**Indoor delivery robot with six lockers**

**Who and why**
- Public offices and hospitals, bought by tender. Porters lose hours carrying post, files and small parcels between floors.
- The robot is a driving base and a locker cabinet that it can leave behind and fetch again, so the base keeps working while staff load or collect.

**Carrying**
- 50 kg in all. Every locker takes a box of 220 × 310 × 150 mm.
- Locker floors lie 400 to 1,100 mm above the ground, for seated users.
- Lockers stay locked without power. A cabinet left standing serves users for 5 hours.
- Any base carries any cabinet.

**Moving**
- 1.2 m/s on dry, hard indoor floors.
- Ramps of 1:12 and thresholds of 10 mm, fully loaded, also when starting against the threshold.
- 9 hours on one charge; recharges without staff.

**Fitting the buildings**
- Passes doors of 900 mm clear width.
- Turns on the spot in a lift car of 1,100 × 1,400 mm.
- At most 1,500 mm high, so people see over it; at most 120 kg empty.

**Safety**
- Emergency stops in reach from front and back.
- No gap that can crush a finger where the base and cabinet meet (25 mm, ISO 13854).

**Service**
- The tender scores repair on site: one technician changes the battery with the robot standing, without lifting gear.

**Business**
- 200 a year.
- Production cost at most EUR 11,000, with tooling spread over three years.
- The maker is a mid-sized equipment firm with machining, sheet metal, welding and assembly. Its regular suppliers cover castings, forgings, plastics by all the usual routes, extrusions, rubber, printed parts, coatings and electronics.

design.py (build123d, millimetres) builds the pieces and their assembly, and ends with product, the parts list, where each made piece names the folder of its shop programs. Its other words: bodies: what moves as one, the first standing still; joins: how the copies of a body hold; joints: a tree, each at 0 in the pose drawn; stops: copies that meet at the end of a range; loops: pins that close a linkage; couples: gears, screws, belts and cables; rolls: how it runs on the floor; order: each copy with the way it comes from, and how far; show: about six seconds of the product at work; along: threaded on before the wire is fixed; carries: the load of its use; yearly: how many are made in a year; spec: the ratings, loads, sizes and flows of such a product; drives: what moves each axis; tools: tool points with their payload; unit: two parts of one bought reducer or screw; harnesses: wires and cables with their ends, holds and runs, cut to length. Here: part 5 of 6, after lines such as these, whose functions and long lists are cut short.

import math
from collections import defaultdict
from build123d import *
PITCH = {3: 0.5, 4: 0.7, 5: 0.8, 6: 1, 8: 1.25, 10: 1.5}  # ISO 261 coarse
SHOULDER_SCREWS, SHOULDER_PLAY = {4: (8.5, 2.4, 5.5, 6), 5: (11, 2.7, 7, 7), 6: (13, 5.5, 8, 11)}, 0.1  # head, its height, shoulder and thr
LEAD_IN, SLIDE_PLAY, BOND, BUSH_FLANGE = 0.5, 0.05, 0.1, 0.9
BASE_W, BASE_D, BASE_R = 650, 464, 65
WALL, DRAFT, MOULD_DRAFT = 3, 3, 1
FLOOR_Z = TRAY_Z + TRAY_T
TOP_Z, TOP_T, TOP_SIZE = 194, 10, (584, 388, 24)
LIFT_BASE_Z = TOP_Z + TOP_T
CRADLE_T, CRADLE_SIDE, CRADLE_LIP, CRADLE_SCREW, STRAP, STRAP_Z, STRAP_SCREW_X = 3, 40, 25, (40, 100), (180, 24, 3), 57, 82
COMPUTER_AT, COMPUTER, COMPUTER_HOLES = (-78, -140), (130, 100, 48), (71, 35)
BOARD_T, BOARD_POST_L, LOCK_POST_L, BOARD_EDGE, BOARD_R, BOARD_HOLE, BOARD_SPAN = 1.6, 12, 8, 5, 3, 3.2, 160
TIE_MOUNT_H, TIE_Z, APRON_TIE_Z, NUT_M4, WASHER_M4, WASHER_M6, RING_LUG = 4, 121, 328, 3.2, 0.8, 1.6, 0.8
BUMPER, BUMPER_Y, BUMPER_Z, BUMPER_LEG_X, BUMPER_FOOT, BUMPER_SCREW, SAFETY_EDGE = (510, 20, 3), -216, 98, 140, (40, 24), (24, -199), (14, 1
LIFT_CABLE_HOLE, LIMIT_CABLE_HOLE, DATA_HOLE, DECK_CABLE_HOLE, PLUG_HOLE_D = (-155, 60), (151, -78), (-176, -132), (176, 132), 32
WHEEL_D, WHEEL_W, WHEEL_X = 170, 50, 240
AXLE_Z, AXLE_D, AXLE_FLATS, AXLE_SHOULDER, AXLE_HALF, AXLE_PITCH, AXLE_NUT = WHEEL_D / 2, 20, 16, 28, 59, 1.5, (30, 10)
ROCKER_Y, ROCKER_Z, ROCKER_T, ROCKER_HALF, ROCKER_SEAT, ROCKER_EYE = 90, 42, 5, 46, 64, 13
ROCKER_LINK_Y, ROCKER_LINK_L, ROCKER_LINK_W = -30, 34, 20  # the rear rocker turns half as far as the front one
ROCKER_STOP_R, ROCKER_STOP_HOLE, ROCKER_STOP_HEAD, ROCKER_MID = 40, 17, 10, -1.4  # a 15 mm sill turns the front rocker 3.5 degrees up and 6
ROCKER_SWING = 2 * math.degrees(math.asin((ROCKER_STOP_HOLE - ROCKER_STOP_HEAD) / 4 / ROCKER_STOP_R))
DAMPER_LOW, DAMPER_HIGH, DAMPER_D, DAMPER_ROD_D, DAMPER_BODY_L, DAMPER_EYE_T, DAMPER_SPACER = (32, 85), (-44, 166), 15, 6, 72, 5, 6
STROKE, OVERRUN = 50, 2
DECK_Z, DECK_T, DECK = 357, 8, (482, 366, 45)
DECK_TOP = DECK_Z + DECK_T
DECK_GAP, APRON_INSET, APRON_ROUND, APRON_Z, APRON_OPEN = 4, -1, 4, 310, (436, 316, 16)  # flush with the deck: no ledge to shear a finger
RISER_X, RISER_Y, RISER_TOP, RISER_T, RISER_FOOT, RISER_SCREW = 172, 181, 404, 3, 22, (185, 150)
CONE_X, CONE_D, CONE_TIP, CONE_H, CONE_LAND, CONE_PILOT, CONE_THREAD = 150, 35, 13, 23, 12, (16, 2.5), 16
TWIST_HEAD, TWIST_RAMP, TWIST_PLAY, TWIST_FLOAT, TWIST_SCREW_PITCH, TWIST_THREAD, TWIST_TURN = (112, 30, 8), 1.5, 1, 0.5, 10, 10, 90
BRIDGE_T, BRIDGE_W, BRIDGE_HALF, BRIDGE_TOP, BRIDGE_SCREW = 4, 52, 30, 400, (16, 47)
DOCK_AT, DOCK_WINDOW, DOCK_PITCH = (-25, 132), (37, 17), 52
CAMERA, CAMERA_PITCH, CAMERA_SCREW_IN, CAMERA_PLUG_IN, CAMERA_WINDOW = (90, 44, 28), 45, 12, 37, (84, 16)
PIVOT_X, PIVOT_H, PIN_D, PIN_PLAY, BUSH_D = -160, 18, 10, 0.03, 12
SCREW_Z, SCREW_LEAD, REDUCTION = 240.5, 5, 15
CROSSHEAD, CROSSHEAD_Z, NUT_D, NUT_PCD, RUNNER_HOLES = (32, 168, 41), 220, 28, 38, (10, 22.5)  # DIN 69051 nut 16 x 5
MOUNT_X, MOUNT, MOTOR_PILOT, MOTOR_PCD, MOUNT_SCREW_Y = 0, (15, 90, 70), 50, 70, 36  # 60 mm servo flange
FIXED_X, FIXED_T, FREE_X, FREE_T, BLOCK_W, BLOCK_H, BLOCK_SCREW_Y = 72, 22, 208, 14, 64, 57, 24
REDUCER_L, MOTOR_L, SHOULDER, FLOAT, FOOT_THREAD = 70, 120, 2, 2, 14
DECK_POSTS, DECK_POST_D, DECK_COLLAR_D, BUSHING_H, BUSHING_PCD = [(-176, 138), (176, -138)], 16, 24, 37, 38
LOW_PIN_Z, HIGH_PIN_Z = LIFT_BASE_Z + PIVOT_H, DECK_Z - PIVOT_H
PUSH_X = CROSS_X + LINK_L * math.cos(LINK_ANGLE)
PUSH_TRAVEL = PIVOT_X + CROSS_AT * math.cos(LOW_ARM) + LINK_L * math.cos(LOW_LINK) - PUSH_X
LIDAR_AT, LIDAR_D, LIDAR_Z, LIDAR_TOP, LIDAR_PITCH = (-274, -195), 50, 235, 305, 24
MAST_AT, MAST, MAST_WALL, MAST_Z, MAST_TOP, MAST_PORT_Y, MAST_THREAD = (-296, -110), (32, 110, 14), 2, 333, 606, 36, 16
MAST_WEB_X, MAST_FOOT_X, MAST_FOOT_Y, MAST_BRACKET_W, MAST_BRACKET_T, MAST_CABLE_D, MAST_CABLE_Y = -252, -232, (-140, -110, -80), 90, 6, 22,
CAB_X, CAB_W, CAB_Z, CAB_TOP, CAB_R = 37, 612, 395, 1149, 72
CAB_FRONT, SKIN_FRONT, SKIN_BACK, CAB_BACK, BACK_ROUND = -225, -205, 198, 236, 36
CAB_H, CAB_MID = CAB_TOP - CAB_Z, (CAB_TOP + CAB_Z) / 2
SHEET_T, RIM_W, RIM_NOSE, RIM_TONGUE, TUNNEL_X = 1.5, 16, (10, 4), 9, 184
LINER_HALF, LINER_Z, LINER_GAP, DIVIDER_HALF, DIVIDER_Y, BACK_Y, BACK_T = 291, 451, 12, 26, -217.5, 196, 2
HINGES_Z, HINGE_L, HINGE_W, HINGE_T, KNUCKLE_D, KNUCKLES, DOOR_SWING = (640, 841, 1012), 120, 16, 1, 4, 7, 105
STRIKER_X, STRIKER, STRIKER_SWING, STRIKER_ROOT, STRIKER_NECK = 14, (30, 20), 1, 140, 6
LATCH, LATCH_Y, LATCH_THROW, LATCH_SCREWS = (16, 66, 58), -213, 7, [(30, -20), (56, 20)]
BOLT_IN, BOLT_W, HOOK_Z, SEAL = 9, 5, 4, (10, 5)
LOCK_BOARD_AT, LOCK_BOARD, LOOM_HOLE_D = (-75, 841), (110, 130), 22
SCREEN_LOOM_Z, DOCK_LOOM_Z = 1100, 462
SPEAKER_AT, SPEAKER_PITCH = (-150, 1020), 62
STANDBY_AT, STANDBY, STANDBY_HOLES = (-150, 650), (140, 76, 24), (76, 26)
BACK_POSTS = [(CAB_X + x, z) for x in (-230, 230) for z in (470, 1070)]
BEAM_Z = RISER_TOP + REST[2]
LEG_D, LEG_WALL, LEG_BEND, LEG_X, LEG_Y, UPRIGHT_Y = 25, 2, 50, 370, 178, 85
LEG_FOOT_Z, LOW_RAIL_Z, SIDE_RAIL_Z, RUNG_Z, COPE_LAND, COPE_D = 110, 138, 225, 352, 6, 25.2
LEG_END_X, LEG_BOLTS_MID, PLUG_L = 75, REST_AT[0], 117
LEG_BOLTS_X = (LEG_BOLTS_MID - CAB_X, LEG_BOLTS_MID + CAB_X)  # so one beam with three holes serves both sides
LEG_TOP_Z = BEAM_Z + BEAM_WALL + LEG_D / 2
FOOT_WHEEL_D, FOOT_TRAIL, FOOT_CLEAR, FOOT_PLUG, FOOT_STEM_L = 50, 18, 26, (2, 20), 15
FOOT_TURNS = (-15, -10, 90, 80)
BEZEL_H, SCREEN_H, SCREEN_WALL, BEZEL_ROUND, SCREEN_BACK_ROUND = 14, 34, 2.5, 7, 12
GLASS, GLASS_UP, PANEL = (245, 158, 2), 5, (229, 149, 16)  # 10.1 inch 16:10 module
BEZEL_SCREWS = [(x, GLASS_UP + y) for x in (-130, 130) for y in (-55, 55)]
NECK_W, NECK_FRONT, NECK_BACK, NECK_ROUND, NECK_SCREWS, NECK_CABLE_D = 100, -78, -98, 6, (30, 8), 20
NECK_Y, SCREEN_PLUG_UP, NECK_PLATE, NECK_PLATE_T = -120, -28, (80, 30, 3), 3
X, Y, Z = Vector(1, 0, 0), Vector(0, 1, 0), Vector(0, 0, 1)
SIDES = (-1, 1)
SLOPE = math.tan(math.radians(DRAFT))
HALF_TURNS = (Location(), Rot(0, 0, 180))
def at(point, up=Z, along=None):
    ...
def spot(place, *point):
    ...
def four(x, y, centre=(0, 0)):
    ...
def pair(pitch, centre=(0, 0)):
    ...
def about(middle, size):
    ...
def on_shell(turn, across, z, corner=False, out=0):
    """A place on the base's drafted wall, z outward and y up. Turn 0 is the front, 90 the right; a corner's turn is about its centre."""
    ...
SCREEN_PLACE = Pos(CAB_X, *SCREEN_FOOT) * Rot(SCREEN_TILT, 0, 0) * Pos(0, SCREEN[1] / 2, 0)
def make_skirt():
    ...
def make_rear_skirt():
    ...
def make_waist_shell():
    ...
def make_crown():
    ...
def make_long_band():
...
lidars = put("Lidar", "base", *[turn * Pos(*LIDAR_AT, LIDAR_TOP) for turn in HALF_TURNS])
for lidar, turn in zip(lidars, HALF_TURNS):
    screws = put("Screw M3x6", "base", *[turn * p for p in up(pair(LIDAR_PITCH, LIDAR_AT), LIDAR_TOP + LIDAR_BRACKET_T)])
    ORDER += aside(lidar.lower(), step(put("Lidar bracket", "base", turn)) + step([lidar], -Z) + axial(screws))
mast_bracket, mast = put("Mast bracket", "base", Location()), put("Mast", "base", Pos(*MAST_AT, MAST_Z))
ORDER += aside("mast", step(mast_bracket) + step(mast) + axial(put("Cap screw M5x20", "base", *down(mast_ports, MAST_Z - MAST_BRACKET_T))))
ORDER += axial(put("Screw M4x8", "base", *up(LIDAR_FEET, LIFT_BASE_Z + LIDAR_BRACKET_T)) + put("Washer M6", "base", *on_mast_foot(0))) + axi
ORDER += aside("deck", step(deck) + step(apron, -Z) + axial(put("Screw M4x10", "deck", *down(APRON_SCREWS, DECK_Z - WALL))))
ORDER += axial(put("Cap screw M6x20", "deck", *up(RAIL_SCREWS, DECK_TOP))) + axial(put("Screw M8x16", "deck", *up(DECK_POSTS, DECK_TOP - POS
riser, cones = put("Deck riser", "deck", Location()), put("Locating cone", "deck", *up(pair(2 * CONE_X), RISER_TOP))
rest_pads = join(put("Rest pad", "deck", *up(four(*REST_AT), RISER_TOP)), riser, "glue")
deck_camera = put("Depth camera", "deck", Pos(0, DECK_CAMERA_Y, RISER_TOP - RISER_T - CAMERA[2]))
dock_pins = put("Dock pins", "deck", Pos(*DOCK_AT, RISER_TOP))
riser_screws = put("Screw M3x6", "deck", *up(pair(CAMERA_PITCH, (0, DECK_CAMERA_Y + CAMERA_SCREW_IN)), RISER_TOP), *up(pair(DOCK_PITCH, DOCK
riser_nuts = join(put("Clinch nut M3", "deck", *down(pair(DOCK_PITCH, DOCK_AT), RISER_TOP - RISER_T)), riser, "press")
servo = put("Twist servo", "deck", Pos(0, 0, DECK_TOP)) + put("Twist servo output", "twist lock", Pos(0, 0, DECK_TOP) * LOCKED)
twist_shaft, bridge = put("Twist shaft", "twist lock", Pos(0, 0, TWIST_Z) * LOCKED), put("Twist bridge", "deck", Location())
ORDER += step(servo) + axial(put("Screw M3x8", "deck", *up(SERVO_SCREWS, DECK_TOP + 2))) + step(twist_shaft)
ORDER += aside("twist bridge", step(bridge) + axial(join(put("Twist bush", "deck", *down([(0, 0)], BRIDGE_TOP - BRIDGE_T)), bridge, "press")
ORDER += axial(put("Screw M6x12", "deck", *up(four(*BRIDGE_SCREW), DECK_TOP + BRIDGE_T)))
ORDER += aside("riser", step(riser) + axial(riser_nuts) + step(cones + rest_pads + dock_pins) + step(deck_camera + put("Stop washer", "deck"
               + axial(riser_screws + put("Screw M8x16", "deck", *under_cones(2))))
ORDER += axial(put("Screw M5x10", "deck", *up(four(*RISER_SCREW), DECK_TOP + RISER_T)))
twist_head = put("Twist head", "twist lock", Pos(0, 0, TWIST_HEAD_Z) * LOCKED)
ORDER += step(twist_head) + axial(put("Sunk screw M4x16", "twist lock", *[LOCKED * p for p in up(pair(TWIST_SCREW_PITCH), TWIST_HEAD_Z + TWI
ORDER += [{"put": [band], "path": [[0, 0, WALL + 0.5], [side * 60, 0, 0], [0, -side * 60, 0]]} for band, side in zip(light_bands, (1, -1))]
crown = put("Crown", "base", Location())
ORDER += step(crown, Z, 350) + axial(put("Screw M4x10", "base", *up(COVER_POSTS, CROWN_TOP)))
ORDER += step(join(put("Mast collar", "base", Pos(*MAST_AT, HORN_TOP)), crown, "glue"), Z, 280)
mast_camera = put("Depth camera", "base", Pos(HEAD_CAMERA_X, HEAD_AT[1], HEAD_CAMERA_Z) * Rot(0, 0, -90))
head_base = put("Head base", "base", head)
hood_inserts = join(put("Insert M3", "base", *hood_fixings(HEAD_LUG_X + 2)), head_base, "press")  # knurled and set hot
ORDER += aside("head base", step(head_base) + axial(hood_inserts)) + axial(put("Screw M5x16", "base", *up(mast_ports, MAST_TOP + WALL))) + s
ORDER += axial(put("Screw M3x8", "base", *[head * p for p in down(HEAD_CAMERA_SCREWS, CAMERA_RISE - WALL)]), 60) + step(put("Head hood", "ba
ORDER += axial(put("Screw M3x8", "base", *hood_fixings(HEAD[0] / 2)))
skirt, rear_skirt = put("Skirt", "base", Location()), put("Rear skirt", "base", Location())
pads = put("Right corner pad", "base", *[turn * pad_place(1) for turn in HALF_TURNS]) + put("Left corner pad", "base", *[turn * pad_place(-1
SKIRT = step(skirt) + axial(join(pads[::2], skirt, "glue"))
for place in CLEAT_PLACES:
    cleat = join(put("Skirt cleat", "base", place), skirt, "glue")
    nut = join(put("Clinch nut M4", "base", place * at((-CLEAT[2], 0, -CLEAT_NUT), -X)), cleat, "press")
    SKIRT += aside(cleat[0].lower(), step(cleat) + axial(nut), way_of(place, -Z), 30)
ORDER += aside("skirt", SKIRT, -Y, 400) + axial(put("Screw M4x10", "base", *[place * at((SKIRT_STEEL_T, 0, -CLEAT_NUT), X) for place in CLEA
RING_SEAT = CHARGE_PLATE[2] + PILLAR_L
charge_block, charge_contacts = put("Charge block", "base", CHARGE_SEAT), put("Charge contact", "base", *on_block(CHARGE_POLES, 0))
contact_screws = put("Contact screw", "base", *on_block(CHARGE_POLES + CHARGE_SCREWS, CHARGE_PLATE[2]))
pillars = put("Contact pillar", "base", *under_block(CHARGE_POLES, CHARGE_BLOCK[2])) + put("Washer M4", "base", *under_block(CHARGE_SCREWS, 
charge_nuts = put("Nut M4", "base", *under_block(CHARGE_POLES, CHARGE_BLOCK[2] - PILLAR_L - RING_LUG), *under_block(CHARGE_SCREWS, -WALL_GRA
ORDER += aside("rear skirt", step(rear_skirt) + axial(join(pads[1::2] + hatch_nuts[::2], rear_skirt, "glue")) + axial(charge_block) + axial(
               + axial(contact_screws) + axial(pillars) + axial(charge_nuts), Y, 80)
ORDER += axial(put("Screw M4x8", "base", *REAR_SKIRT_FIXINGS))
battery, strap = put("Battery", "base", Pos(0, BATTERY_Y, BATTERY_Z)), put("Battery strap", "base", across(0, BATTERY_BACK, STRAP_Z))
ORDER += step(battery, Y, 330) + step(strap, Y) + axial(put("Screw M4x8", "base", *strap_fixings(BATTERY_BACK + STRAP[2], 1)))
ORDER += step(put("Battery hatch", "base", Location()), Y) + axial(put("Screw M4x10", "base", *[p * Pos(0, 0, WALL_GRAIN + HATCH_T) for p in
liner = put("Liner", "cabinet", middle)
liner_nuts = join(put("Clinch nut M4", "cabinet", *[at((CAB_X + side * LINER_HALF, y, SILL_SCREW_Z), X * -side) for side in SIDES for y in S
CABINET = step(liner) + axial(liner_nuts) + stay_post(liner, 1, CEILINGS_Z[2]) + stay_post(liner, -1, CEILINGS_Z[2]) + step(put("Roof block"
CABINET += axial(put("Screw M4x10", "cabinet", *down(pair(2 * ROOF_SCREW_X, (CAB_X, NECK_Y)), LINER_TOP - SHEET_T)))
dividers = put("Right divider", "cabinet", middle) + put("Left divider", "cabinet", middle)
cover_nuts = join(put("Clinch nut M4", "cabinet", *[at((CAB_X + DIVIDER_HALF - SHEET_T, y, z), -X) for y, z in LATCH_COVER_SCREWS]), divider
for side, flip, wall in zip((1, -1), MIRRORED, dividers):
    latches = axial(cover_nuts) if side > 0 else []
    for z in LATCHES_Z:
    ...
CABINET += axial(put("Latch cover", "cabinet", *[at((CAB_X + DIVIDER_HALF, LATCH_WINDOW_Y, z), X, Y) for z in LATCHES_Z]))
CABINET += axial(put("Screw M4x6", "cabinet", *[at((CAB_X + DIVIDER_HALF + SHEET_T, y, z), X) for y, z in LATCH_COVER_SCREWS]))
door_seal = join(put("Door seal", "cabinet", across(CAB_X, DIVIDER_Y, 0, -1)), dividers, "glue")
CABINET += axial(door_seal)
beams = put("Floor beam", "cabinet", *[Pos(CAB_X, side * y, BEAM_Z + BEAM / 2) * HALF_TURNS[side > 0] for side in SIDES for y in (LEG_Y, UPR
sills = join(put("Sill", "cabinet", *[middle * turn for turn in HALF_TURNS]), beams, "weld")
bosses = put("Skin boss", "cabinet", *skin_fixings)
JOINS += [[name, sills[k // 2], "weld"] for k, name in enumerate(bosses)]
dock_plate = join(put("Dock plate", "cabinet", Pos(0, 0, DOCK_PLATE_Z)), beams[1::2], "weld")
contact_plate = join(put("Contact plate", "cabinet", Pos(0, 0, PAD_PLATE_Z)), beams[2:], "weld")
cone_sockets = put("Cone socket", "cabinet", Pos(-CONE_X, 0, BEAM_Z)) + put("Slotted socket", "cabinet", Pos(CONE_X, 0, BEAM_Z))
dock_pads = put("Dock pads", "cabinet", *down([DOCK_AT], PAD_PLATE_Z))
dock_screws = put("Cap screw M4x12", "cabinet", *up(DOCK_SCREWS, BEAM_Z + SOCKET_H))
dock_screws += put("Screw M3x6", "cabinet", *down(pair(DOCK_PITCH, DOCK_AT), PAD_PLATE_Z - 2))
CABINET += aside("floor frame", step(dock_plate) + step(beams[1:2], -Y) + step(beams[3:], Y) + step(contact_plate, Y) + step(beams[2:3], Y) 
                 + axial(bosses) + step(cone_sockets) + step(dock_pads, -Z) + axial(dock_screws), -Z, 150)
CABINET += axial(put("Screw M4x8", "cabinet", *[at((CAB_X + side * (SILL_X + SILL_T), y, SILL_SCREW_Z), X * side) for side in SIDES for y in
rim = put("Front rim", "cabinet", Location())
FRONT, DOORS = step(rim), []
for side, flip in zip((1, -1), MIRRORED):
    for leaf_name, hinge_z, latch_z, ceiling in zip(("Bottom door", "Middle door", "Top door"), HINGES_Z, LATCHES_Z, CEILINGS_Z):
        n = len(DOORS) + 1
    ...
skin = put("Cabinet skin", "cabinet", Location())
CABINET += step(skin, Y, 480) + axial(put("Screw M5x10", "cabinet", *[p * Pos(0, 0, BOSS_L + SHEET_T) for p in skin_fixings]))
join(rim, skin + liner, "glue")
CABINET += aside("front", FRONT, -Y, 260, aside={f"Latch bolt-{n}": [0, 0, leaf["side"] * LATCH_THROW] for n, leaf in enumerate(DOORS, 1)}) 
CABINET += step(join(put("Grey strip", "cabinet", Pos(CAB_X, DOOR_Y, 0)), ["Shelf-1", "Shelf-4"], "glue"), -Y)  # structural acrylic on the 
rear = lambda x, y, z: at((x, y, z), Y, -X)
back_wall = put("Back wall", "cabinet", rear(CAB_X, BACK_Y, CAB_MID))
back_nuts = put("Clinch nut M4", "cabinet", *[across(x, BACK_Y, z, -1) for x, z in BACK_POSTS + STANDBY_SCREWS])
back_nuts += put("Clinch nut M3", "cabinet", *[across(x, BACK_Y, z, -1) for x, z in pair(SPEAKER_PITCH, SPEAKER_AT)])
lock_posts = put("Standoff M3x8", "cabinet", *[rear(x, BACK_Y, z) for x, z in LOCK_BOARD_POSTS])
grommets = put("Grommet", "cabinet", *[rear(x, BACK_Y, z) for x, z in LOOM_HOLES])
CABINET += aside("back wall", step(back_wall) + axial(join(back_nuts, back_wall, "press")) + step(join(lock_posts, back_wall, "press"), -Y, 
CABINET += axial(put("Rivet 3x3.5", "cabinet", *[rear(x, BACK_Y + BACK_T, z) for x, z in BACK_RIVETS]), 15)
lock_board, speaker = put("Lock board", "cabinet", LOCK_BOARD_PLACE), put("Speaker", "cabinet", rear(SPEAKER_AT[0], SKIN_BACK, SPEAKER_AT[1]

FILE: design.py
CABINET += axial(lock_board + speaker) + axial(put("Screw M3x6", "cabinet", *[rear(x, BACK_Y + LOCK_POST_L + BOARD_T, z) for x, z in LOCK_BOARD_POSTS],
                                                   *[rear(x, SKIN_BACK + 2, z) for x, z in pair(SPEAKER_PITCH, SPEAKER_AT)]))
standby = put("Standby pack", "cabinet", rear(STANDBY_AT[0], SKIN_BACK, STANDBY_AT[1]))
CABINET += axial(standby) + axial(put("Screw M4x6", "cabinet", *[rear(x, SKIN_BACK + 2, z) for x, z in STANDBY_SCREWS]))
CABINET += step(put("Screen back", "cabinet", SCREEN_PLACE)) + step(put("Neck plate", "cabinet", Pos(CAB_X, NECK_Y, CAB_TOP + WALL)))
CABINET += axial(put("Screw M5x16", "cabinet", *up(four(*NECK_SCREWS, (CAB_X, NECK_Y)), CAB_TOP + WALL + NECK_PLATE_T)))
bezel = put("Screen bezel", "cabinet", SCREEN_PLACE)
touch_screen = join(put("Touch screen", "cabinet", SCREEN_PLACE * Pos(0, GLASS_UP)), bezel, "glue")
CABINET += aside("screen", step(bezel) + axial(touch_screen, 50), way_of(SCREEN_PLACE, Z), 50)
CABINET += axial(put("Tapping screw", "cabinet", *[SCREEN_PLACE * p for p in down(BEZEL_SCREWS, -BEZEL_H - WALL)]))
CABINET += axial(put("Spacer M4x35", "cabinet", *[rear(x, SKIN_BACK, z) for x, z in BACK_POSTS])) + axial(put("Back cover", "cabinet", rear(CAB_X, SKIN_BACK, CAB_MID)), 60)
CABINET += axial(put("Screw M4x10", "cabinet", *[rear(x, CAB_BACK, z) for x, z in BACK_POSTS]))

# Cabinet: side frames, TIG welded; the left one is the right one turned round, without the low rail
for side, turn in zip((1, -1), HALF_TURNS):
    lying = lambda z: turn * Pos(LEG_X, -LEG_Y, z) * Rot(0, 0, 90)
    leg, post = put("Leg", "cabinet", turn * Pos(0, -LEG_Y, 0)), put("Upright", "cabinet", turn * Pos(0, -UPRIGHT_Y, 0))
    rail = join(put("Side rail", "cabinet", lying(SIDE_RAIL_Z)), leg + post, "weld")
    rungs = join(put("Rung", "cabinet", lying(RUNG_Z)), leg + post, "weld")
    rungs += join(put("Low rail", "cabinet", lying(LOW_RAIL_Z)), leg + rail, "weld") if side > 0 else []
    plugs = put("Leg plug", "cabinet", *[turn * at((LEG_END_X, -y, LEG_TOP_Z - (LEG_BORE - NUT_BAR_D) / 2 + SLIDE_PLAY), X, Z) for y in (LEG_Y, UPRIGHT_Y)])
    feet = [turn * Pos(LEG_X, y, 0) for y in (-LEG_Y, LEG_Y)]
    foot_plugs = put("Caster plug", "cabinet", *[p * Pos(0, 0, LEG_FOOT_Z) for p in feet])
    JOINS += [[plug, tube, "weld"] for plug, tube in zip(plugs + foot_plugs, leg + post + leg + rail)]
    frame = step(leg) + step(rungs, Y * side) + step(rail, Y * side) + step(post, Y * side) + axial(plugs + foot_plugs, PLUG_L + 10, -Z)
    for foot in feet:
        n = len(PLACES["Foot stem"]) + 1
        place = Pos(foot.position) * Pos(0, 0, FOOT_Z) * Rot(0, 0, FOOT_TURNS[n - 1])
        hub = place * at((0, FOOT_TRAIL, -FOOT_DROP), X)
        CASTERS.append((f"foot {n}", "cabinet", place, hub))
        frame += step(put("Foot stem", "cabinet", place) + put("Foot fork", f"foot {n} fork", place) + put("Foot wheel", f"foot {n} wheel", hub), -Z, 30)
    CABINET += aside(f"side frame {side}", frame, X * side, 400)
    CABINET += axial(put("Screw M8x20", "cabinet", *[turn * p for p in down([(x, -y) for x in LEG_BOLTS_X for y in (LEG_Y, UPRIGHT_Y)], BEAM_Z)]))
# The cabinet comes on as it does in use: from behind, over the cones and the open twist lock, and down
ORDER += aside("cabinet", CABINET)[:1] + [{"put": ["@cabinet"], "path": [[0, 0, STROKE - FOOT_CLEAR], [0, BASE_D + 50, 0]]}]


# ---------------------------------------------------------------- plugs and wiring

CAN = ["CANH", "CANL", "GND"]
I2C = ["+5V", "GND", "SCL", "SDA"]
LINK = ["+24VC", "GND", "STOP_A", "STOP_B", *CAN, "EDGE_A"]
DROPS = {"left": ["+5V", "GND", "DROP_L"], "right": ["+5V", "GND", "DROP_R"]}
LEFT_CORNER, RIGHT_CORNER = ({**dict.fromkeys(("sonar", "small sonar"), ["+5V", "GND", "SONAR_" + s]), "lamp": ["+12V", "LAMP_" + s]} for s in "LR")
LATCH_LEADS = [{f"latch {n}": ["+12V", f"LATCH{n}", f"DOOR{n}", "GND"] for n in numbers} for numbers in ((1, 2, 3), (4, 5, 6))]
PHASES, SENSE = ["U", "V", "W"], ["+5V", "GND", "HALL_U", "HALL_V", "HALL_W", "ENC_A", "ENC_B", "THERMISTOR", "BRAKE", "BRAKE_RETURN"]

# Each socket of a board: kind, place, turn, and the nets of its pins for each thing that it feeds
POWER_PLUGS = {
    "battery": ("XT60 M", (-94, 30), 0, {"pack": ["GND", "BAT"]}),
    "wheel supply": ("XT60 F", (28, 30), 180, {"power": ["GND", "DRIVE"]}),
    "lift supply": ("XT30 F", (28, 12), 180, {"power": ["GND", "LIFT"]}),
    "charge": ("XT30 M", (-98, 8), 90, {"charger": ["GND", "CHARGE"]}),
    "wheel bus": ("JST XH 6", (-16, 45), 0, {"bus": ["RELEASE", "GND", *CAN, "EDGE_A"]}),
    "lift bus": ("JST XH 3", (14, 45), 0, {"bus": CAN}),
    "battery bus": ("JST XH 3", (-98, -30), 90, {"bus": CAN}),
    "link": ("Micro-Fit 2x5", (98, 0), 90, {"control": LINK}),
    "deck": ("Micro-Fit 2x4", (-39, 44), 0, {"loom": ["DECK", "GND", "SEATED", "DECK_CANH", "DECK_CANL"], "servo": ["+12V", "GND", "SERVO"]}),
    "brake release": ("Micro-Fit 2x2", (-97, -11), 90, {"switch": ["RELEASE_F", "RELEASE", "COIL_A", "BRAKED_A"]}),
    "drop": ("JST XH 6", (-85, 45), 0, DROPS),
    "rear left": ("Micro-Fit 2x8", (-76, -45), 0, {"stop": ["STOP_A", "LOOP_A", "STOP_B", "LOOP_B"], "button": ["SET_A", "COIL_A", "SET_B", "COIL_B"], **LEFT_CORNER}),
    "rear right": ("Micro-Fit 2x5", (-62, 44), 0, {"strip": ["+12V", "STRIP"], **RIGHT_CORNER}),
}
CONTROL_PLUGS = {
    "link": ("Micro-Fit 2x5", (32, 44), 0, {"control": LINK}),
    "computer": ("Micro-Fit 2x3", (-68, -8), 90, {"power": ["+12VC", "GND"], "serial": ["TX", "RX", "GND"]}),
    "limits": ("JST XH 6", (56, 45), 0, {"up": ["+5V", "GND", "LIFT_UP"], "down": ["+5V", "GND", "LIFT_DOWN"]}),
    "drop": ("JST XH 6", (-8, -45), 0, DROPS),
    "front left": ("Micro-Fit 2x7", (-54, -44), 0, {"strip": ["+12V", "STRIP"], **LEFT_CORNER, "display": I2C}),
    "front right": ("Micro-Fit 2x11", (48, -44), 0, {"stop": ["+12V", "STOP_A", "+12V", "STOP_B"], "button": ["POWER", "GND"], **RIGHT_CORNER, "ranger": I2C, "service": CAN}),
    "edge": ("JST XH 4", (14, -45), 0, {"edge": ["TEST_A", "TEST_B", "EDGE_A", "EDGE_B"]}),  # neighbouring wires belong to different channels
    "fan": ("JST XH 2", (-56, 45), 0, {"fan": ["+12V", "FAN"]}),
}
LOCK_PLUGS = {
    "dock": ("Micro-Fit 2x3", (-25, -58), 180, {"loom": ["DECK", "GND", "GND", "CANH", "CANL"]}),
    "standby": ("Micro-Fit 2x2", (-4, -58), 180, {"loom": ["SUPPLY", "DECK", "GND", "GND"]}),
    "right latches": ("Micro-Fit 2x6", (-48, -22), 90, LATCH_LEADS[0]),
    "left latches": ("Micro-Fit 2x6", (-48, 22), 90, LATCH_LEADS[1]),
    "screen": ("JST XH 6", (-25, 59), 180, {"loom": ["+12V", "GND", "TX", "RX", "AUDIO", "GND"]}),
    "speaker": ("JST XH 2", (25, 59), 180, {"speaker": ["SPEAKER_P", "SPEAKER_N"]}),
}
PLUGS = {power_board[0]: POWER_PLUGS, control_board[0]: CONTROL_PLUGS, lock_board[0]: LOCK_PLUGS}
NET_COLOURS = {"GND": "black", "CANH": "yellow", "CANL": "green", "DECK_CANH": "yellow", "DECK_CANL": "green", "+5V": "orange",
               **dict.fromkeys(("+24VC", "+12V", "+12VC", "DRIVE", "LIFT", "DECK", "SUPPLY"), "red")}
HARNESSES = []


def colour(net, pin):
    return NET_COLOURS.get(net, ("white", "blue", "brown", "grey", "violet")[pin % 5])


def socket(board, label, **more):
    return {"board": board[0], "ref": f"J{list(PLUGS[board[0]]).index(label) + 1}", "keyed": "label and lead length", **more}


def lead(copy, point, out, row, by="lead", **more):
    """An end on a bought unit, in the unit's own coordinates."""
    place = place_of(copy)
    return {"on": copy, "by": by, "at": xyz(spot(place, *point)), "out": xyz(way_of(place, out)), "row": xyz(way_of(place, row)), **more}


def port(copy, ports, name, **more):
    kind, *where = ports[name]
    return lead(copy, *where, by=kind, **more)


def waist_port(copy):
    return port(copy, WAIST_PORTS[copy.rpartition("-")[0]], "loom", keyed="label and lead length")


def fan_out(board, label, size, amps, end="board"):
    """The wires from one socket of a board; amps are those of each thing that it feeds, 0.05 if not given."""
    ways = [(group, k, net) for group, nets in PLUGS[board[0]][label][3].items() for k, net in enumerate(nets, 1)]
    return [[net, f"{end}.{pin}", f"{group}.{k}", f"{size} {colour(net, pin)}", amps.get(group, 0.05) if k < 3 or net == "GND" else 0.05] for pin, (group, k, net) in enumerate(ways, 1)]


def follow(name, more, steps=ORDER):
    """Lets more steps follow the one that puts that copy."""
    for k, entry in enumerate(steps):
        if name in entry.get("put", ()):
            steps[k + 1:k + 1] = more
            return
        follow(name, more, entry.get("steps", []))


def tie(host, point, normal, along, bundle=5, after=None):
    """A cable tie on a mount that is stuck to the host at that point."""
    body = next(body for body, names in BODIES.items() if host[0] in names)
    mount = join(put("Tie mount", body, at(point, normal, along)), host, "glue")
    follow((after or host)[0], axial(mount, 8))
    return {"tie": mount[0], "at": xyz(Vector(point) + normal * (TIE_MOUNT_H + bundle / 2)), "along": xyz(along)}


def wall_tie(turn, across, z, way, bundle=5):
    place = on_shell(turn, across, z, out=-WALL)
    return tie(waist, place.position, way_of(place, -Z), way_of(place, X * way), bundle)


def plate_ties(points, along, bundle=5, first=1, face=-1):
    """Ties in a row under the top plate, or on it."""
    return {f"t{k}": tie(top_plate, (x, y, LIFT_BASE_Z if face > 0 else TOP_Z), Z * face, along, bundle, deck_posts) for k, (x, y) in enumerate(points, first)}


def fork(point, along):
    return {"at": xyz(Vector(point)), "along": xyz(Vector(along).normalized())}


def run(*way, cover=None, **more):
    via = [w if isinstance(w, (str, int)) else xyz(Vector(w)) for w in way]
    return {"via": via, **({"cover": cover} if cover else {}), **more}


def harness(name, after, ends, holds, runs, wires=(), **more):
    HARNESSES.append({"name": name, "after": after, "ends": ends, "holds": holds, "runs": runs, "wires": list(wires), **more})


def motor_wires(size, amps):
    return [[net, f"motor.{first + k}", f"{end}.{k}", f"{gauge} {colour(net, k)}", load]
            for end, nets, first, gauge, load in (("phases", PHASES, 0, size, amps), ("sense", SENSE, 3, "AWG26 flex", 0.5)) for k, net in enumerate(nets, 1)]


def patch(kind, d, amps):
    return [{"kind": kind, "d": d, "from": "sensor", "to": "computer", "amps": amps}]


# Supply. The waist shell's leads and looms are laid in it on the bench, and plugged into the boards once it is on.
ON_BENCH, WAIST_ON = led_strips[0], {"after": "@waist"}
isolator_pole = lambda way: lead(isolator[0], (0, 5 * way, -28), -Z, X, "screw", pitch=10)
harness("Battery lead", ON_BENCH, {"pack": port(battery[0], BATTERY_PORTS, "power", after=battery[0]), "switch": isolator_pole(1), "board": socket(power_board, "battery", **WAIST_ON)},
        {"t1": wall_tie(180, -108, TIE_Z, -1, 8), "fork": fork((152, 168, 112), (0, -1, -1))},
        [run("pack", 95, "t1", 90, (148, 200, 122), "fork"), run("switch", 69, (146, 172, 145), "fork"), run("fork", 53, "board")],
        [["GND", "pack.1", "board.1", "AWG12 silicone black", 18], ["PACK", "pack.2", "switch.1", "AWG12 silicone red", 18], ["BAT", "switch.2", "board.2", "AWG12 silicone red", 18]])
harness("Battery bus", battery[0], {"board": socket(power_board, "battery bus"), "bus": port(battery[0], BATTERY_PORTS, "bus")}, {},
        [run("board", 125, (82, 172, 88), (68, 206, 88), "bus", cover="twisted")], fan_out(power_board, "battery bus", "AWG24", {}))
inline = lambda way, other: {"on": rear_skirt[0], "by": "XT30", "at": [100, 220, 78], "out": [way, 0, 0], "row": [0, 0, 1], "mates": f"{other}.inline"}  # just inside the hatch
harness("Charge lead", ON_BENCH, {"board": socket(power_board, "charge", **WAIST_ON), "switch": isolator_pole(-1), "inline": inline(-1, "Charge contact lead")},
        {"fork": fork((126, 180, 100), -Y)}, [run("inline", 105, (80, 208, 82), (104, 198, 96), "fork"), run("switch", 58, (130, 182, 130), "fork"), run("fork", 50, "board")],
        [["GND", "board.1", "inline.1", "AWG16 silicone black", 6], ["CHARGER", "inline.2", "switch.1", "AWG16 silicone red", 6], ["CHARGE", "switch.2", "board.2", "AWG16 silicone red", 6]])
skirt_wall = on_shell(180, -132, 78, out=-WALL)
harness("Charge contact lead", pillars[0],
        {"inline": inline(1, "Charge lead"), **{end: lead(screw, (0, 0, -RING_SEAT), (2 * X - Y * side).normalized(), -Z, "ring M4") for end, screw, side in zip(("minus", "plus"), contact_screws, SIDES)}},
        {"t1": tie(rear_skirt, skirt_wall.position, way_of(skirt_wall, -Z), -X, 6)}, [run("minus", 35, "t1"), run("plus", 31, "t1"), run("t1", 22, "inline")],
        [["GND", "inline.1", "minus.1", "AWG16 silicone black", 6], ["CHARGER", "inline.2", "plus.1", "AWG16 silicone red", 6]])
harness("Brake release lead", ON_BENCH, {"board": socket(power_board, "brake release", **WAIST_ON), "switch": waist_port(brake_switch[0])}, {},
        [run("switch", 165, (160, 160, 145), (118, 150, 100), "board", cover="sleeve")], fan_out(power_board, "brake release", "AWG22", {"switch": 1}))
harness("Board link", computer[0], {"board": socket(power_board, "link"), "control": socket(control_board, "link")}, {},
        [run("board", 100, (120, -68, 92), "control", cover="braid")], fan_out(power_board, "link", "AWG22", {"control": 2.2}))
harness("Computer lead", computer[0], {"board": socket(control_board, "computer"), **{end: port(computer[0], COMPUTER_PORTS, end) for end in ("power", "serial")}},
        {"fork": fork((-10, -156, 112), -X)}, [run("board", 65, "fork"), run("fork", 45, "power"), run("fork", 50, "serial")], fan_out(control_board, "computer", "AWG22", {"power": 3.1}))
harness("Fan lead", fan[0], {"board": socket(control_board, "fan"), "fan": lead(fan[0], (10, -20, 7), -Y, X)},
        {"t1": tie(tray, (-104, -81, FLOOR_Z), Z, X, 3), "t2": tie(cradle, (-30, CRADLE_FRONT - CRADLE_T, 96), -Y, X, 3)},
        [run("fan", 30, "t1", 105, (-70, -85, 75), "t2", 80, "board")], fan_out(control_board, "fan", "AWG26", {"fan": 0.1}))
harness("Safety edge lead", computer[0], {"board": socket(control_board, "edge"), "edge": lead(safety_edge[0], (92, SAFETY_EDGE[0] / 2, 4), Y, X)}, {},
        [run("edge", 95, (92, -208, 116), "board", cover="sleeve")], fan_out(control_board, "edge", "AWG26", {}))
for name, board, sensors, side, down_x, ties, left, right, drop in (
        ("Front", control_board, drop_sensors[:2], -1, 70, [(-200, 171), (-85, 171), (25, 171), (130, 146), (200, 171)], [120, "t2", 115, "t3", 75], [80, (160, -157, 215), "t4", 105, (104, -160, 212)], 145),
        ("Rear", power_board, drop_sensors[:1:-1], 1, 160, [(-200, 171), (-130, 146), (-10, 171), (122, 171), (200, 171)], [80, (-160, 160, 214), "t2", 130, "t3", 140, (85, 171, 215), "t4", 70], [70], 160)):
    runs = [run("left", 55, "t1", *left, (down_x - 10, side * 192, 212), "fork"), run("right", 55, "t5", *right, (down_x + 10, side * 192, 212), "fork")]
    harness(f"{name} drop sensors", "@lift", {"board": socket(board, "drop"), **{end: lead(sensor, (11 * way * side, 0, 7), X * way * side, Z) for end, sensor, way in zip(DROPS, sensors, SIDES)}},
            {**plate_ties([(x, side * y) for x, y in ties], X, 3, face=1), "fork": fork((down_x, side * 199, TOP_Z - 4), -Z)},
            [*runs, run("fork", drop, "board", cover="braid")], fan_out(board, "drop", "AWG26", {}))

# Drives; three leads cross over the pack, under the top plate
harness("Wheel drive lead", "@lift",
        {"supply": socket(power_board, "wheel supply"), "board": socket(power_board, "wheel bus"), **{end: port(wheel_drive[0], WHEEL_DRIVE_PORTS, end) for end in ("power", "bus")}},
        {"rise": fork((152, 66, 130), (-0.3, 0.5, 1)), **plate_ties([(x, 88) for x in (90, 10, -70)], -X, 9), "fork": fork((-122, 110, 135), -Z)},
        [run("supply", 80, "rise"), run("board", 90, "rise", cover="twisted"), run("rise", 100, "t1", 83, "t2", 83, "t3", 83, "fork", cover="braid"), run("fork", 61, "power"), run("fork", 75, "bus", cover="twisted")],
        fan_out(power_board, "wheel supply", "AWG12 silicone", {"power": 13}, "supply") + fan_out(power_board, "wheel bus", "AWG24", {"bus": 1}))
for name, side in WHEEL_SIDES.items():
    if side < 0:
        holds = {**plate_ties([(-146, -4)], Y, 9), "fork": fork((-150, 44, 128), -Z)}
        way = [185, (-138, -18, 100), (-142, -48, 150), "t1", 90, "fork"]
    else:
        holds = {**plate_ties([(x, 0) for x in (80, 15, -50)], -X, 9), "fork": fork((-98, 42, 125), -Z)}
        way = [155, (132, 0, 130), "t1", 70, "t2", 70, "t3", 100, "fork"]
    harness(f"{name.title()} wheel lead", f"@{name} wheel unit",
            {"motor": lead(SUSPENSION[name]["motor"][0], (0, 0, -AXLE_HALF), -Z, X),
             **{end: port(wheel_drive[0], WHEEL_DRIVE_PORTS, f"{end} {side}", keyed="label and lead length") for end in ("phases", "sense")}},
            holds, [run("motor", *way, cover="braid"), run("fork", 60, "phases"), run("fork", 60, "sense")], motor_wires("AWG16 silicone", 8))
harness("Lift drive lead", "@lift",
        {"supply": socket(power_board, "lift supply"), "board": socket(power_board, "lift bus"), **{end: port(lift_drive[0], LIFT_DRIVE_PORTS, end) for end in ("power", "bus")}},
        {"fork": fork((132, 42, 125), (-0.3, 0.2, 1)), **plate_ties([(x, LIFT_CABLE_HOLE[1]) for x in (85, -10, -105)], -X, 6), **plate_ties([(-122, LIFT_CABLE_HOLE[1])], X, 6, 4, 1)},
        [run("supply", 70, "fork"), run("board", 90, "fork", cover="twisted"), run("fork", 90, "t1", 100, "t2", 100, "t3", 110, (-145, 60, 180), (*LIFT_CABLE_HOLE, TOP_Z + 5), "t4", cover="braid"),
         run("t4", 40, "power"), run("t4", 50, "bus", cover="twisted")],
        fan_out(power_board, "lift supply", "AWG18 silicone", {"power": 4}, "supply") + fan_out(power_board, "lift bus", "AWG24", {}))
harness("Lift motor lead", lift_drive[0], {"motor": lead(lift_motor[0], (30, 0, -60), X, Z), **{end: port(lift_drive[0], LIFT_DRIVE_PORTS, end) for end in ("phases", "sense")}},
        {"fork": fork((-90, 62, 270), X)}, [run("motor", 70, "fork", cover="braid"), run("fork", 55, "phases"), run("fork", 80, "sense")], motor_wires("AWG18 silicone", 5))

harness("Limit switch leads", "@lift",
        {"board": socket(control_board, "limits", fitted_in_place=True), **{end: lead(switch, (-side * 3.5, -4.4, 5), X * -side, Z) for end, switch, side in zip(("up", "down"), limit_switches, SIDES)}},
        {"fork": fork((*LIMIT_CABLE_HOLE, TOP_Z - 8), -Z)}, [run("up", 62, (145, -64, 212), "fork"), run("down", 62, (156, -64, 212), "fork"), run("fork", 145, "board", cover="braid")],
        fan_out(control_board, "limits", "AWG26", {}))

# The four corners of the waist shell
for name, board, turn, strip, stop, button, lamp_pair, sonar_pair in (("front", control_board, 0, led_strips[1], stop_buttons[0], start_buttons[0], (lamps[3], lamps[0]), (sonars[3], sonars[0])),
                                                                      ("rear", power_board, 180, led_strips[0], stop_buttons[1], start_buttons[1], (lamps[1], lamps[2]), (sonars[1], sonars[2]))):
    via = lambda *point: spot(Rot(0, 0, turn), *point)
    strip_side, stop_side = (f"{name} {side}" for side in (("right", "left") if turn else ("left", "right")))
    corners = [{"lamp": waist_port(lamp), "sonar": waist_port(sonar), "small sonar": waist_port(small)}
               for lamp, sonar, small in zip(lamp_pair, sonar_pair, small_sonars[2:] if turn else small_sonars)]
    ends = {"board": socket(board, strip_side, **WAIST_ON), **corners[0], "strip": waist_port(strip)}
    holds = {"t1": wall_tie(turn + 270, 115, 172, 1, 3), **{f"t{k}": wall_tie(turn, x, TIE_Z, 1) for k, x in enumerate((-248, -170) if turn else (-248, -145, -45), 2)}}
    runs = [run("strip", 150, via(-249, -48, 226), via(-275, -50, 214), via(-302, -65, 198), "t1", 170, via(-303, -200, 135), "t2", 85 if turn else 110, via(-213, -221, 114), "t3",
                *([160, (150, 200, 118), (172, 150, 105)] if turn else [103, "t4", 125]), "board"),
            run("lamp", 120, via(-280, -198, 180), "t2"), run("sonar", 120, via(-298, -180, 145), "t2"), run("small sonar", 60 if turn else 85, via(-200, -208, 124), "t3")]
    if not turn:
        ends["display"] = waist_port(status_display[0])
        runs.append(run("display", 85, via(-85, -202, 135), "t4"))
    harness(f"{strip_side.capitalize()} loom", ON_BENCH, ends, holds, runs, fan_out(board, strip_side, "AWG26", {"strip": 0.35}))
    ends = {"board": socket(board, stop_side, **WAIST_ON), **corners[1], "stop": waist_port(stop), "button": waist_port(button)}
    holds = {"t1": wall_tie(turn, 248, TIE_Z, -1), "t2": wall_tie(turn, 170, TIE_Z, -1)}
    runs = [run("lamp", 120, via(280, -198, 180), "t1"), run("sonar", 120, via(298, -180, 145), "t1"), run("t1", 85, via(213, -221, 114), "t2"), run("small sonar", 60, via(200, -208, 124), "t2")]
    if turn:
        holds.update(fork=fork((-118, 158, 165), (1, -0.3, 0.5)), **{key: {**hold, **WAIST_ON} for key, hold in plate_ties([(-65, 150), (35, 150)], X, 7, 3).items()})
        runs += [run("t2", 110, (-142, 190, 125), "fork"), run("stop", 50, "fork"), run("button", 90, (-165, 170, 152), "fork"), run("fork", 65, "t3", 105, "t4", 170, (80, 140, 160), "board", cover="braid")]
    else:
        ends.update(ranger=waist_port(ranger[0]), service=waist_port(service_port[0]))
        holds.update(fork=fork((128, -184, 100), -Z), t3=wall_tie(90, -145, TIE_Z, -1, 3))
        runs += [run("t2", 70, "fork", 45, "board"), run("stop", 65, (138, -174, 132), "fork"), run("button", 85, (165, -184, 135), "fork"),
                 run("ranger", 60, (272, -204, 138), "t1"), run("service", 90, (300, -108, 150), "t3", 125, (302, -203, 122), "t1")]
    harness(f"{stop_side.capitalize()} loom", ON_BENCH, ends, holds, runs, fan_out(board, stop_side, "AWG26", {"stop": 0.2}))

# Aerials, lidars, cameras and the deck
for name, aerial, jack, length in zip(("Wi-Fi", "LTE"), aerials, AERIAL_JACKS, (105, 150)):
    harness(f"{name} aerial lead", "@waist", {"sensor": lead(aerial, (-25, 0, 6), Z, X), "computer": lead(computer[0], (*jack, COMPUTER[2] + 2), Z, X, "SMA", keyed="either aerial serves")}, {},
            [run("sensor", length, "computer")], cables=patch("coax", 2.8, 0.05))
LIDAR_EXIT = way_of(Rot(0, 0, 70), X)
LIDAR_LEAD = (LIDAR_EXIT * LIDAR_D / 2 - Z * 8, LIDAR_EXIT, Z)
data_hole = lambda x, y: (DATA_HOLE[0] + x, DATA_HOLE[1] + y, TOP_Z)
harness("Front lidar cable", "@mast", {"sensor": lead(lidars[0], *LIDAR_LEAD), "computer": port(computer[0], COMPUTER_PORTS, "front lidar", keyed="either port serves")},
        {"t1": tie(mast_bracket, (MAST_WEB_X, -136, 278), -X, (Y - Z).normalized()), **plate_ties([(-207, -121)], (3 * X - Y).normalized(), first=2, face=1)},
        [run("sensor", 44, "t1", 102, (-249, -118, 244), "t2", 157, data_hole(-3, -4), "computer")], cables=patch("slim Cat6", 4, 0.25))
harness("Rear lidar cable", "@mast", {"sensor": lead(lidars[1], *LIDAR_LEAD), "computer": port(computer[0], COMPUTER_PORTS, "rear lidar", keyed="either port serves")},
        {**plate_ties([(218, 134)], -X, face=1), **plate_ties([(186, 75), (186, -40)], -Y, first=2), **plate_ties([(115, -106), (30, -106)], -X, first=4)},
        [run("sensor", 125, (254, 138, 265), "t1", 125, (190, 132, 211), (180, 130, TOP_Z), (182, 112, 176), "t2", 120, "t3", 125, (170, -100, 187), "t4", 95, "t5", 125, "computer")], cables=patch("slim Cat6", 4, 0.25))
harness("Mast camera cable", "@mast", {"sensor": port(mast_camera[0], CAMERA_PORTS, "usb"), "computer": port(computer[0], COMPUTER_PORTS, "mast camera", keyed="either port serves")},
        {"t1": tie(mast_bracket, (MAST_WEB_X, MAST_CABLE_Y, 274), -X, -Z), **plate_ties([(-198, -104)], (X - Y).normalized(), first=2, face=1)},
        [run("sensor", 405, (*MAST_AT, 560), (*MAST_AT, MAST_Z), (-272, -105, 305), "t1", 102, (-249, MAST_CABLE_Y, 242), "t2", 150, data_hole(-3, 5), "computer")], cables=patch("USB cable", 4, 0.4))
apron_wall = Vector(0, 1, -SLOPE).normalized()
# The deck's two cables are tied to the bare top plate; their upper ties are closed as the deck goes on, before the light bands
DECK_ON = {"after": "@deck"}
harness("Deck camera cable", "@lift", {"sensor": port(deck_camera[0], CAMERA_PORTS, "usb"), "computer": port(computer[0], COMPUTER_PORTS, "deck camera", keyed="either port serves")},
        {"t1": {**tie(apron, (60, (APRON_TIE_Z - APRON_Z) * SLOPE + APRON_INSET + WALL - DECK[1] / 2, APRON_TIE_Z), apron_wall, X), **DECK_ON},
         **plate_ties([(-35, -135), (-130, -135)], -X, first=2, face=1)},
        [run("sensor", 105, "t1", 295, (125, -152, 270), "t2", 100, "t3", 160, data_hole(4, 0), "computer")], cables=patch("high-flex USB cable", 4, 0.4))
harness("Deck lead", "@lift", {"board": socket(power_board, "deck"), "loom": port(dock_pins[0], DOCK_PORTS, "loom"), "servo": port(servo[0], SERVO_PORTS, "servo")},
        {**plate_ties([(166, 100)], Y, 6, 0), **plate_ties([(x, 150) for x in (125, 45, -35)], -X, 6, face=1), "t4": {**tie(deck, (-85, 140, DECK_Z), -Z, X, 6), **DECK_ON},
         "t5": {**tie(deck, (0, 149, DECK_Z), -Z, X, 3), **DECK_ON}, "t6": {**tie(deck, (40, 80, DECK_TOP), Z, -Y, 3), **DECK_ON}},
        [run("board", 145, (168, 80, 160), "t0", 105, (172, 134, TOP_Z), "t1", 85, "t2", 85, "t3", 215, (-130, 141, 280), "t4", 105, (-42, 134, 340), "loom", cover="braid"),
         run("t4", 90, "t5", 95, (*SERVO_CABLE_HOLE, DECK_Z + 4), "t6", 95, (52, 20, 372), "servo", cover="sleeve")], fan_out(power_board, "deck", "AWG22 flex", {"loom": 2.1, "servo": 1}))

# Cabinet
harness("Cabinet feed", lock_board[0], {"board": socket(lock_board, "dock"), "loom": port(dock_pads[0], DOCK_PORTS, "loom")},
        {f"t{k}": tie(back_wall, (x, SKIN_BACK, z), Y, Z) for k, (x, z) in enumerate(((DOCK_AT[0], 520), (-50, 650)), 1)},
        [run("loom", 140, (DOCK_AT[0], BACK_Y, DOCK_LOOM_Z), "t1", 138, "t2", 125, "board", cover="braid")], fan_out(lock_board, "dock", "AWG22", {"loom": 2.1}))
harness("Standby lead", standby[0], {"board": socket(lock_board, "standby"), "loom": port(standby[0], STANDBY_PORTS, "loom")}, {},
        [run("loom", 85, "board", cover="braid")], fan_out(lock_board, "standby", "AWG22", {"loom": 2.1}))
for name, side, wall, numbers in (("right", 1, dividers[:1], (1, 2, 3)), ("left", -1, dividers[1:], (4, 5, 6))):
    x, z = CAB_X + side * (DIVIDER_HALF - SHEET_T), LOCK_BOARD_AT[1]
    leads = {f"latch {n}": port(f"Latch-{n}", LATCH_PORTS, "loom", keyed="lead length") for n in numbers}
    bottom, centre, top = leads
    harness(f"{name.title()} latch loom", f"Latch-{numbers[-1]}", {"board": socket(lock_board, f"{name} latches", fitted_in_place=True, after=lock_board[0]), **leads},
            {**{f"t{k}": tie(wall, (x, y, z), X * -side, Y, 6) for k, y in enumerate((-40, 45, 130), 1)},
             "low": tie(wall, (x, -110, z - 110), X * -side, Z, 4), "high": tie(wall, (x, -110, z + 90), X * -side, -Z, 4)},
            [run(bottom, 120, "low", 145, "t1", cover="sleeve"), run(centre, 115, "t1", cover="sleeve"), run(top, 135, "high", 128, "t1", cover="sleeve"),
             run("t1", 88, "t2", 88, "t3", 140, (CAB_X, BACK_Y, z - side * 4), (CAB_X - 18, 218, z - side * 14), "board", cover="braid")],
            fan_out(lock_board, f"{name} latches", "AWG24", dict.fromkeys(leads, 0.5)))
harness("Screen lead", "Screen back-1", {"board": socket(lock_board, "screen", fitted_in_place=True), "loom": port(touch_screen[0], DISPLAY_PORTS, "loom")},
        {"t1": tie(back_wall, (-50, SKIN_BACK, 990), Y, Z), "t2": tie(back_wall, (-15, SKIN_BACK, SCREEN_LOOM_Z), Y, X)},
        [run("board", 85, "t1", 135, "t2", 485, (CAB_X, BACK_Y, SCREEN_LOOM_Z), (CAB_X, -70, SCREEN_LOOM_Z), (CAB_X, NECK_Y, CAB_TOP), "loom", cover="braid")], fan_out(lock_board, "screen", "AWG24", {"loom": 0.7}))
harness("Speaker lead", speaker[0], {"board": socket(lock_board, "speaker"), "speaker": lead(speaker[0], (0, -26, 10), -Y, X)}, {},
        [run("speaker", 110, "board", cover="twisted")], fan_out(lock_board, "speaker", "AWG24", {"speaker": 0.4}))


# ---------------------------------------------------------------- axes and drives

def joint(name, kind, on, moves, point, axis, **more):
    return {"name": name, "type": kind, "on": on, "moves": moves, "at": xyz(point), "axis": xyz(axis), **more}


JOINTS, STOPS, LOOPS, DRIVES = [], [], [], []
ROCKER_RANGE = [round(angle, 2) for angle in about(ROCKER_MID, 2 * ROCKER_SWING)]
for name, side in WHEEL_SIDES.items():
    unit, x, (front, back, links, damper, rod) = SUSPENSION[name], side * WHEEL_X, (f"{name} {part}" for part in ("front rocker", "rear rocker", "links", "damper", "damper rod"))
    # At 0 the three wheels share a level floor; the rockers swing only where the floor rises or falls under one of them.
    JOINTS += [joint(f"{name} suspension", "hinge", "base", front, (x, -ROCKER_Y, ROCKER_Z), -X, range=ROCKER_RANGE, holds_by="load"),
               joint(back, "hinge", "base", back, (x, ROCKER_Y, ROCKER_Z), X),
               joint(links, "hinge", front, links, (x, ROCKER_LINK_Y, LINK_PINS_Z[0]), X),
               joint(damper, "hinge", "base", damper, unit["damper"].position, X),
               joint(rod, "slide", damper, rod, spot(unit["damper"], DAMPER_BODY_L - 10), way_of(unit["damper"], X)),
               joint(f"{name} wheel", "hinge", front, f"{name} wheel", (x, 0, AXLE_Z), X)]
    LOOPS += [{"between": [links, back], "at": [x, ROCKER_LINK_Y, LINK_PINS_Z[1]], "axis": [1, 0, 0]},
              {"between": [rod, front], "at": xyz(spot(unit["damper"], DAMPER_L)), "axis": [1, 0, 0]}]
    STOPS += [{"joint": f"{name} suspension", "at": angle, "between": [unit["rocker"], unit["stop"]]} for angle in ROCKER_RANGE]
    # 135 rpm, 1.2 m/s. The drive's ramps and the spring brake each stay within 9 N m; the peak is for sills, which it takes forward.
    DRIVES.append({"joint": f"{name} wheel", "by": unit["motor"], "rated": 9, "peak": 18, "speed": 810, "brake": True})

JOINTS += [
    joint("lift", "slide", "base", "deck", (*DECK_POSTS[0], LIFT_BASE_Z + BUSHING_H / 2), Z, range=[-STROKE, 0]),  # between its two switches; the posts' hard stops lie OVERRUN beyond
    joint("inner arms", "hinge", "base", "inner arms", (PIVOT_X, 0, LOW_PIN_Z), Y),
    joint("outer arms", "hinge", "deck", "outer arms", (PIVOT_X, 0, HIGH_PIN_Z), Y),
    joint("crosshead", "slide", "base", "crosshead", (PUSH_X, 0, CROSSHEAD_Z - 10), X, range=[0, math.ceil(10 * PUSH_TRAVEL) / 10]),
    joint("push rods", "hinge", "crosshead", "push rods", (PUSH_X, 0, SCREW_Z), Y),
    joint("screw", "hinge", "base", "screw", (FIXED_X, 0, SCREW_Z), X),
    joint("lift rotor", "hinge", "base", "lift rotor", (MOUNT_X - REDUCER_L, 0, SCREW_Z), X),
    joint("twist lock", "hinge", "deck", "twist lock", (0, 0, BRIDGE_TOP), Z, range=[0, TWIST_TURN]),
    joint("dock", "slide", "deck", "cabinet", (CONE_X, 0, BEAM_Z), Z, range=[0, RISER_TOP + CONE_H - FOOT_CLEAR], after={"twist lock": TWIST_TURN}, lifts_off=True, comes_out=True),
]
DRIVES.append({"joint": "lift", "by": lift_motor, "rated": 1350, "peak": 2700, "speed": 10, "brake": True})  # rated at the deck, for the whole stroke
DRIVES.append({"joint": "twist lock", "by": servo, "rated": 1, "peak": 3, "speed": 180})

for n, place in enumerate(PLACES["Track roller ring"], 1):
    JOINTS.append(joint(f"roller {n}", "hinge", "inner arms" if n % 2 else "outer arms", f"roller {n}", place.position, Y))
for name, on, place, hub in CASTERS:
    JOINTS += [joint(f"{name} swivel", "hinge", on, f"{name} fork", spot(place, 0, 0, -10), Z), joint(f"{name} wheel", "hinge", f"{name} fork", f"{name} wheel", hub.position, way_of(hub, Z))]
for n, leaf in enumerate(DOORS, 1):
    side = leaf["side"]
    JOINTS += [joint(f"latch {n}", "slide", "cabinet", f"bolt {n}", spot(place_of(f"Latch-{n}"), STRIKER_X, BOLT_IN, BOLT_H), Z * side, range=[0, LATCH_THROW]),
               joint(f"door {n}", "hinge", "cabinet", f"door {n}", leaf["at"], Z * side, range=[0, DOOR_SWING], after={f"latch {n}": LATCH_THROW}, holds_by="hand"),
               joint(f"stay {n}", "hinge", f"door {n}", f"stay {n}", leaf["pivot"], Z)]
    LOOPS.append({"between": [f"stay {n}", "cabinet"], "at": xyz(leaf["pivot"] + STAY_PIN - STAY_PIVOT), "axis": [0, 0, 1], "type": "slot", "along": [0, 1, 0]})
    STOPS.append({"joint": f"door {n}", "at": DOOR_SWING, "between": [leaf["stay"], leaf["stop"]]})
    DRIVES.append({"joint": f"latch {n}", "by": [f"Latch-{n}", f"Latch bolt-{n}"], "rated": 8, "peak": 15, "speed": 100})


def made(folder, material, finish):
    return {"folder": folder, "material": material, "finish": finish}


def bought(name, finish=None, grams=None, **more):
    return {"bought": name, **({"finish": finish, "grams": grams} if finish else {}), **more}


def tapped(d, centres, z0, z1, pitch=None):
    return [{"male": False, "d": d, "pitch": pitch or PITCH[d], "from": [x, y, z0], "to": [x, y, z1]} for x, y in centres]


def threaded(d, pitch, z0, z1):
    return [{"male": True, "d": d, "pitch": pitch, "from": [0, 0, z0], "to": [0, 0, z1]}]


def clamp_threads(screws):
    return [{"male": False, "d": 3, "pitch": PITCH[3], "from": [x, -0.5, z], "to": [x, -8, z]} for x, z in screws]


def hex_spacer(length, stud):
    return bought(f"hexagon spacer M4 x {length}, male-female", ZINC, round(0.4 * length), threads=threaded(4, PITCH[4], 0, -stud) + tapped(4, [(0, 0)], length, length - 10))


def shoulder_screw(d, length):
    name = f"shoulder screw DIN 923 M{d} x {length}" if d < 6 else f"shoulder screw ISO 7379 8 x {length}, M6"
    return bought(name, ZINC, round(d * d * (length + 10) / 80), threads=threaded(d, PITCH[d], 0, -SHOULDER_SCREWS[d][3]))


def copies(name, piece):
    return [place * piece for place in PLACES[name]]


STEEL, SHEET_STEEL, BAR_STEEL = "mild steel S235", "steel DC01", "free-cutting steel 11SMnPb30"
ALUMINIUM, SHEET_ALUMINIUM = "aluminium 6061-T6", "aluminium 5052-H32"
WHITE, GREY, BLACK = "#e4dfd7 plastic", "#85807a plastic", "#141414 plastic"
WHITE_COAT, DOOR_COAT, BLACK_COAT, ZINC, ANODISED = "#e4dfd7 paint", "#ddd6cb paint", "#161616 paint", "zinc steel", "anodised aluminium"
HUB_MOTOR = "hub servo motor 170 mm, 24 V 200 W, with through axle, tyre, sealed bearings, 4096-count encoder and 9 N m spring brake"
BASE_CASTER, FOOT_CASTER = "swivel castor 75 mm with plate, 80 kg", "swivel castor 50 mm with M10 stem and short-pedal brake, 40 kg"
LIFT_MOTOR, REDUCER = "brushless servo motor 60 mm, 24 V 100 W 3000 rpm, with brake and encoder", "planetary reducer 60 mm, 15:1"
BALL_SCREW, THRUST_BEARING = "ball screw 16 x 5 with flanged nut and wipers, ends machined", "angular contact ball bearing 7001, 12 x 28 x 8"
PROFILE_GUIDE, TRACK_ROLLER = "linear guide MGW15C, rail 110", "cam follower KR19"
TWIST_SERVO = "serial bus servo 40 x 20, 12 V 3 N m, with position feedback, two-pin horn and socket"
LOCKER_LATCH = "solenoid locker latch actuator 12 V 2 A pulsed, with ejector spring, door switch, socket and hand release"
DOOR_HINGE = "continuous hinge 32 x 1, 120 long, black steel, reverse assembled, with slotted holes"
DAMPER = "hydraulic damper 15 mm, stroke 25, 800 N, 2 N s/mm both ways, without spring, with two eyes"
CAMERA_TAPS = pair(CAMERA_PITCH, (0, CAMERA_SCREW_IN))
LATCH_THREADS = [{"male": False, "d": 4, "pitch": PITCH[4], "from": [DIVIDER_HALF - SHEET_T, y, z], "to": [DIVIDER_HALF - SHEET_T - 9, y, z]} for y, z in LATCH_SCREWS]

if __name__ == "__main__":
    assembly = Compound(children=[
        *copies("Skirt", make_skirt()),  # Skirt
        *copies("Rear skirt", make_rear_skirt()),  # Rear skirt
        *copies("Waist shell", make_waist_shell()),  # Waist shell
        *copies("Crown", make_crown()),  # Crown
        *copies("Long band", make_long_band()),  # Long band
        *copies("Short band", make_short_band()),  # Short band
        *copies("Lamp lens", make_lamp_lens()),  # Lamp lens
        *copies("Docking reflector", make_reflector()),  # Docking reflector
        *copies("Light band", make_light_band()),  # Light band
        *copies("Right corner pad", make_right_pad()),  # Right corner pad
        *copies("Left corner pad", make_left_pad()),  # Left corner pad
        *copies("Button plate", make_button_plate()),  # Button plate
        *copies("Sonar bezel", make_sonar_bezel()),  # Sonar bezel
        *copies("Charge block", make_charge_block()),  # Charge block
        *copies("Charge contact", make_charge_contact()),  # Charge contact
        *copies("Mast", make_mast()),  # Mast
        *copies("Mast collar", make_mast_collar()),  # Mast collar
        *copies("Head base", make_head_base()),  # Head base
        *copies("Head hood", make_head_hood()),  # Head hood
        *copies("Mast bracket", make_mast_bracket()),  # Mast bracket
        *copies("Lidar bracket", make_lidar_bracket()),  # Lidar bracket
        *copies("Chassis tray", make_tray()),  # Chassis tray
        *copies("Top plate", make_top_plate()),  # Top plate
        *copies("Frame post", make_frame_post()),  # Frame post
        *copies("Battery strap", make_battery_strap()),  # Battery strap
        *copies("Battery hatch", make_battery_hatch()),  # Battery hatch
        *copies("Battery pad", make_battery_pad()),  # Battery pad
        *copies("Battery cradle", make_battery_cradle()),  # Battery cradle
        *copies("Bumper bar", make_bumper_bar()),  # Bumper bar
        *copies("Drop bracket", make_drop_bracket()),  # Drop bracket
        *copies("Button bracket", make_button_bracket()),  # Button bracket
        *copies("Skirt bracket", make_skirt_bracket()),  # Skirt bracket
        *copies("Skirt hanger", make_skirt_hanger()),  # Skirt hanger
        *copies("Skirt cleat", make_skirt_cleat()),  # Skirt cleat
        *copies("Rocker hanger", make_rocker_hanger()),  # Rocker hanger
        *copies("Front rocker", make_front_rocker()),  # Front rocker
        *copies("Rear rocker", make_rear_rocker()),  # Rear rocker
        *copies("Rocker link", make_rocker_link()),  # Rocker link
        *copies("Rocker pin", make_rocker_pin()),  # Rocker pin
        *copies("Rocker shaft", make_rocker_shaft()),  # Rocker shaft
        *copies("Rocker spacer", make_rocker_spacer()),  # Rocker spacer
        *copies("Lift rail", make_lift_rail()),  # Lift rail
        *copies("Scissor arm", make_scissor_arm()),  # Scissor arm
        *copies("Push rod", make_push_rod()),  # Push rod
        *copies("Pivot pin", make_pivot_pin()),  # Pivot pin
        *copies("Centre pin", make_centre_pin()),  # Centre pin
        *copies("Centre spacer", make_centre_spacer()),  # Centre spacer
        *copies("Roller spacer", make_roller_spacer()),  # Roller spacer
        *copies("Cross shaft", make_cross_shaft()),  # Cross shaft
        *copies("Trunnion", make_trunnion()),  # Trunnion
        *copies("Crosshead", make_crosshead()),  # Crosshead
        *copies("Limit flag", make_limit_flag()),  # Limit flag
        *copies("Motor mount", make_motor_mount()),  # Motor mount
        *copies("Fixed bearing block", make_fixed_block()),  # Fixed bearing block
        *copies("Free bearing block", make_free_block()),  # Free bearing block
        *copies("Bearing retainer", make_bearing_retainer()),  # Bearing retainer
        *copies("Deck post", make_deck_post()),  # Deck post
        *copies("Deck", make_deck()),  # Deck
        *copies("Deck apron", make_deck_apron()),  # Deck apron
        *copies("Deck riser", make_deck_riser()),  # Deck riser
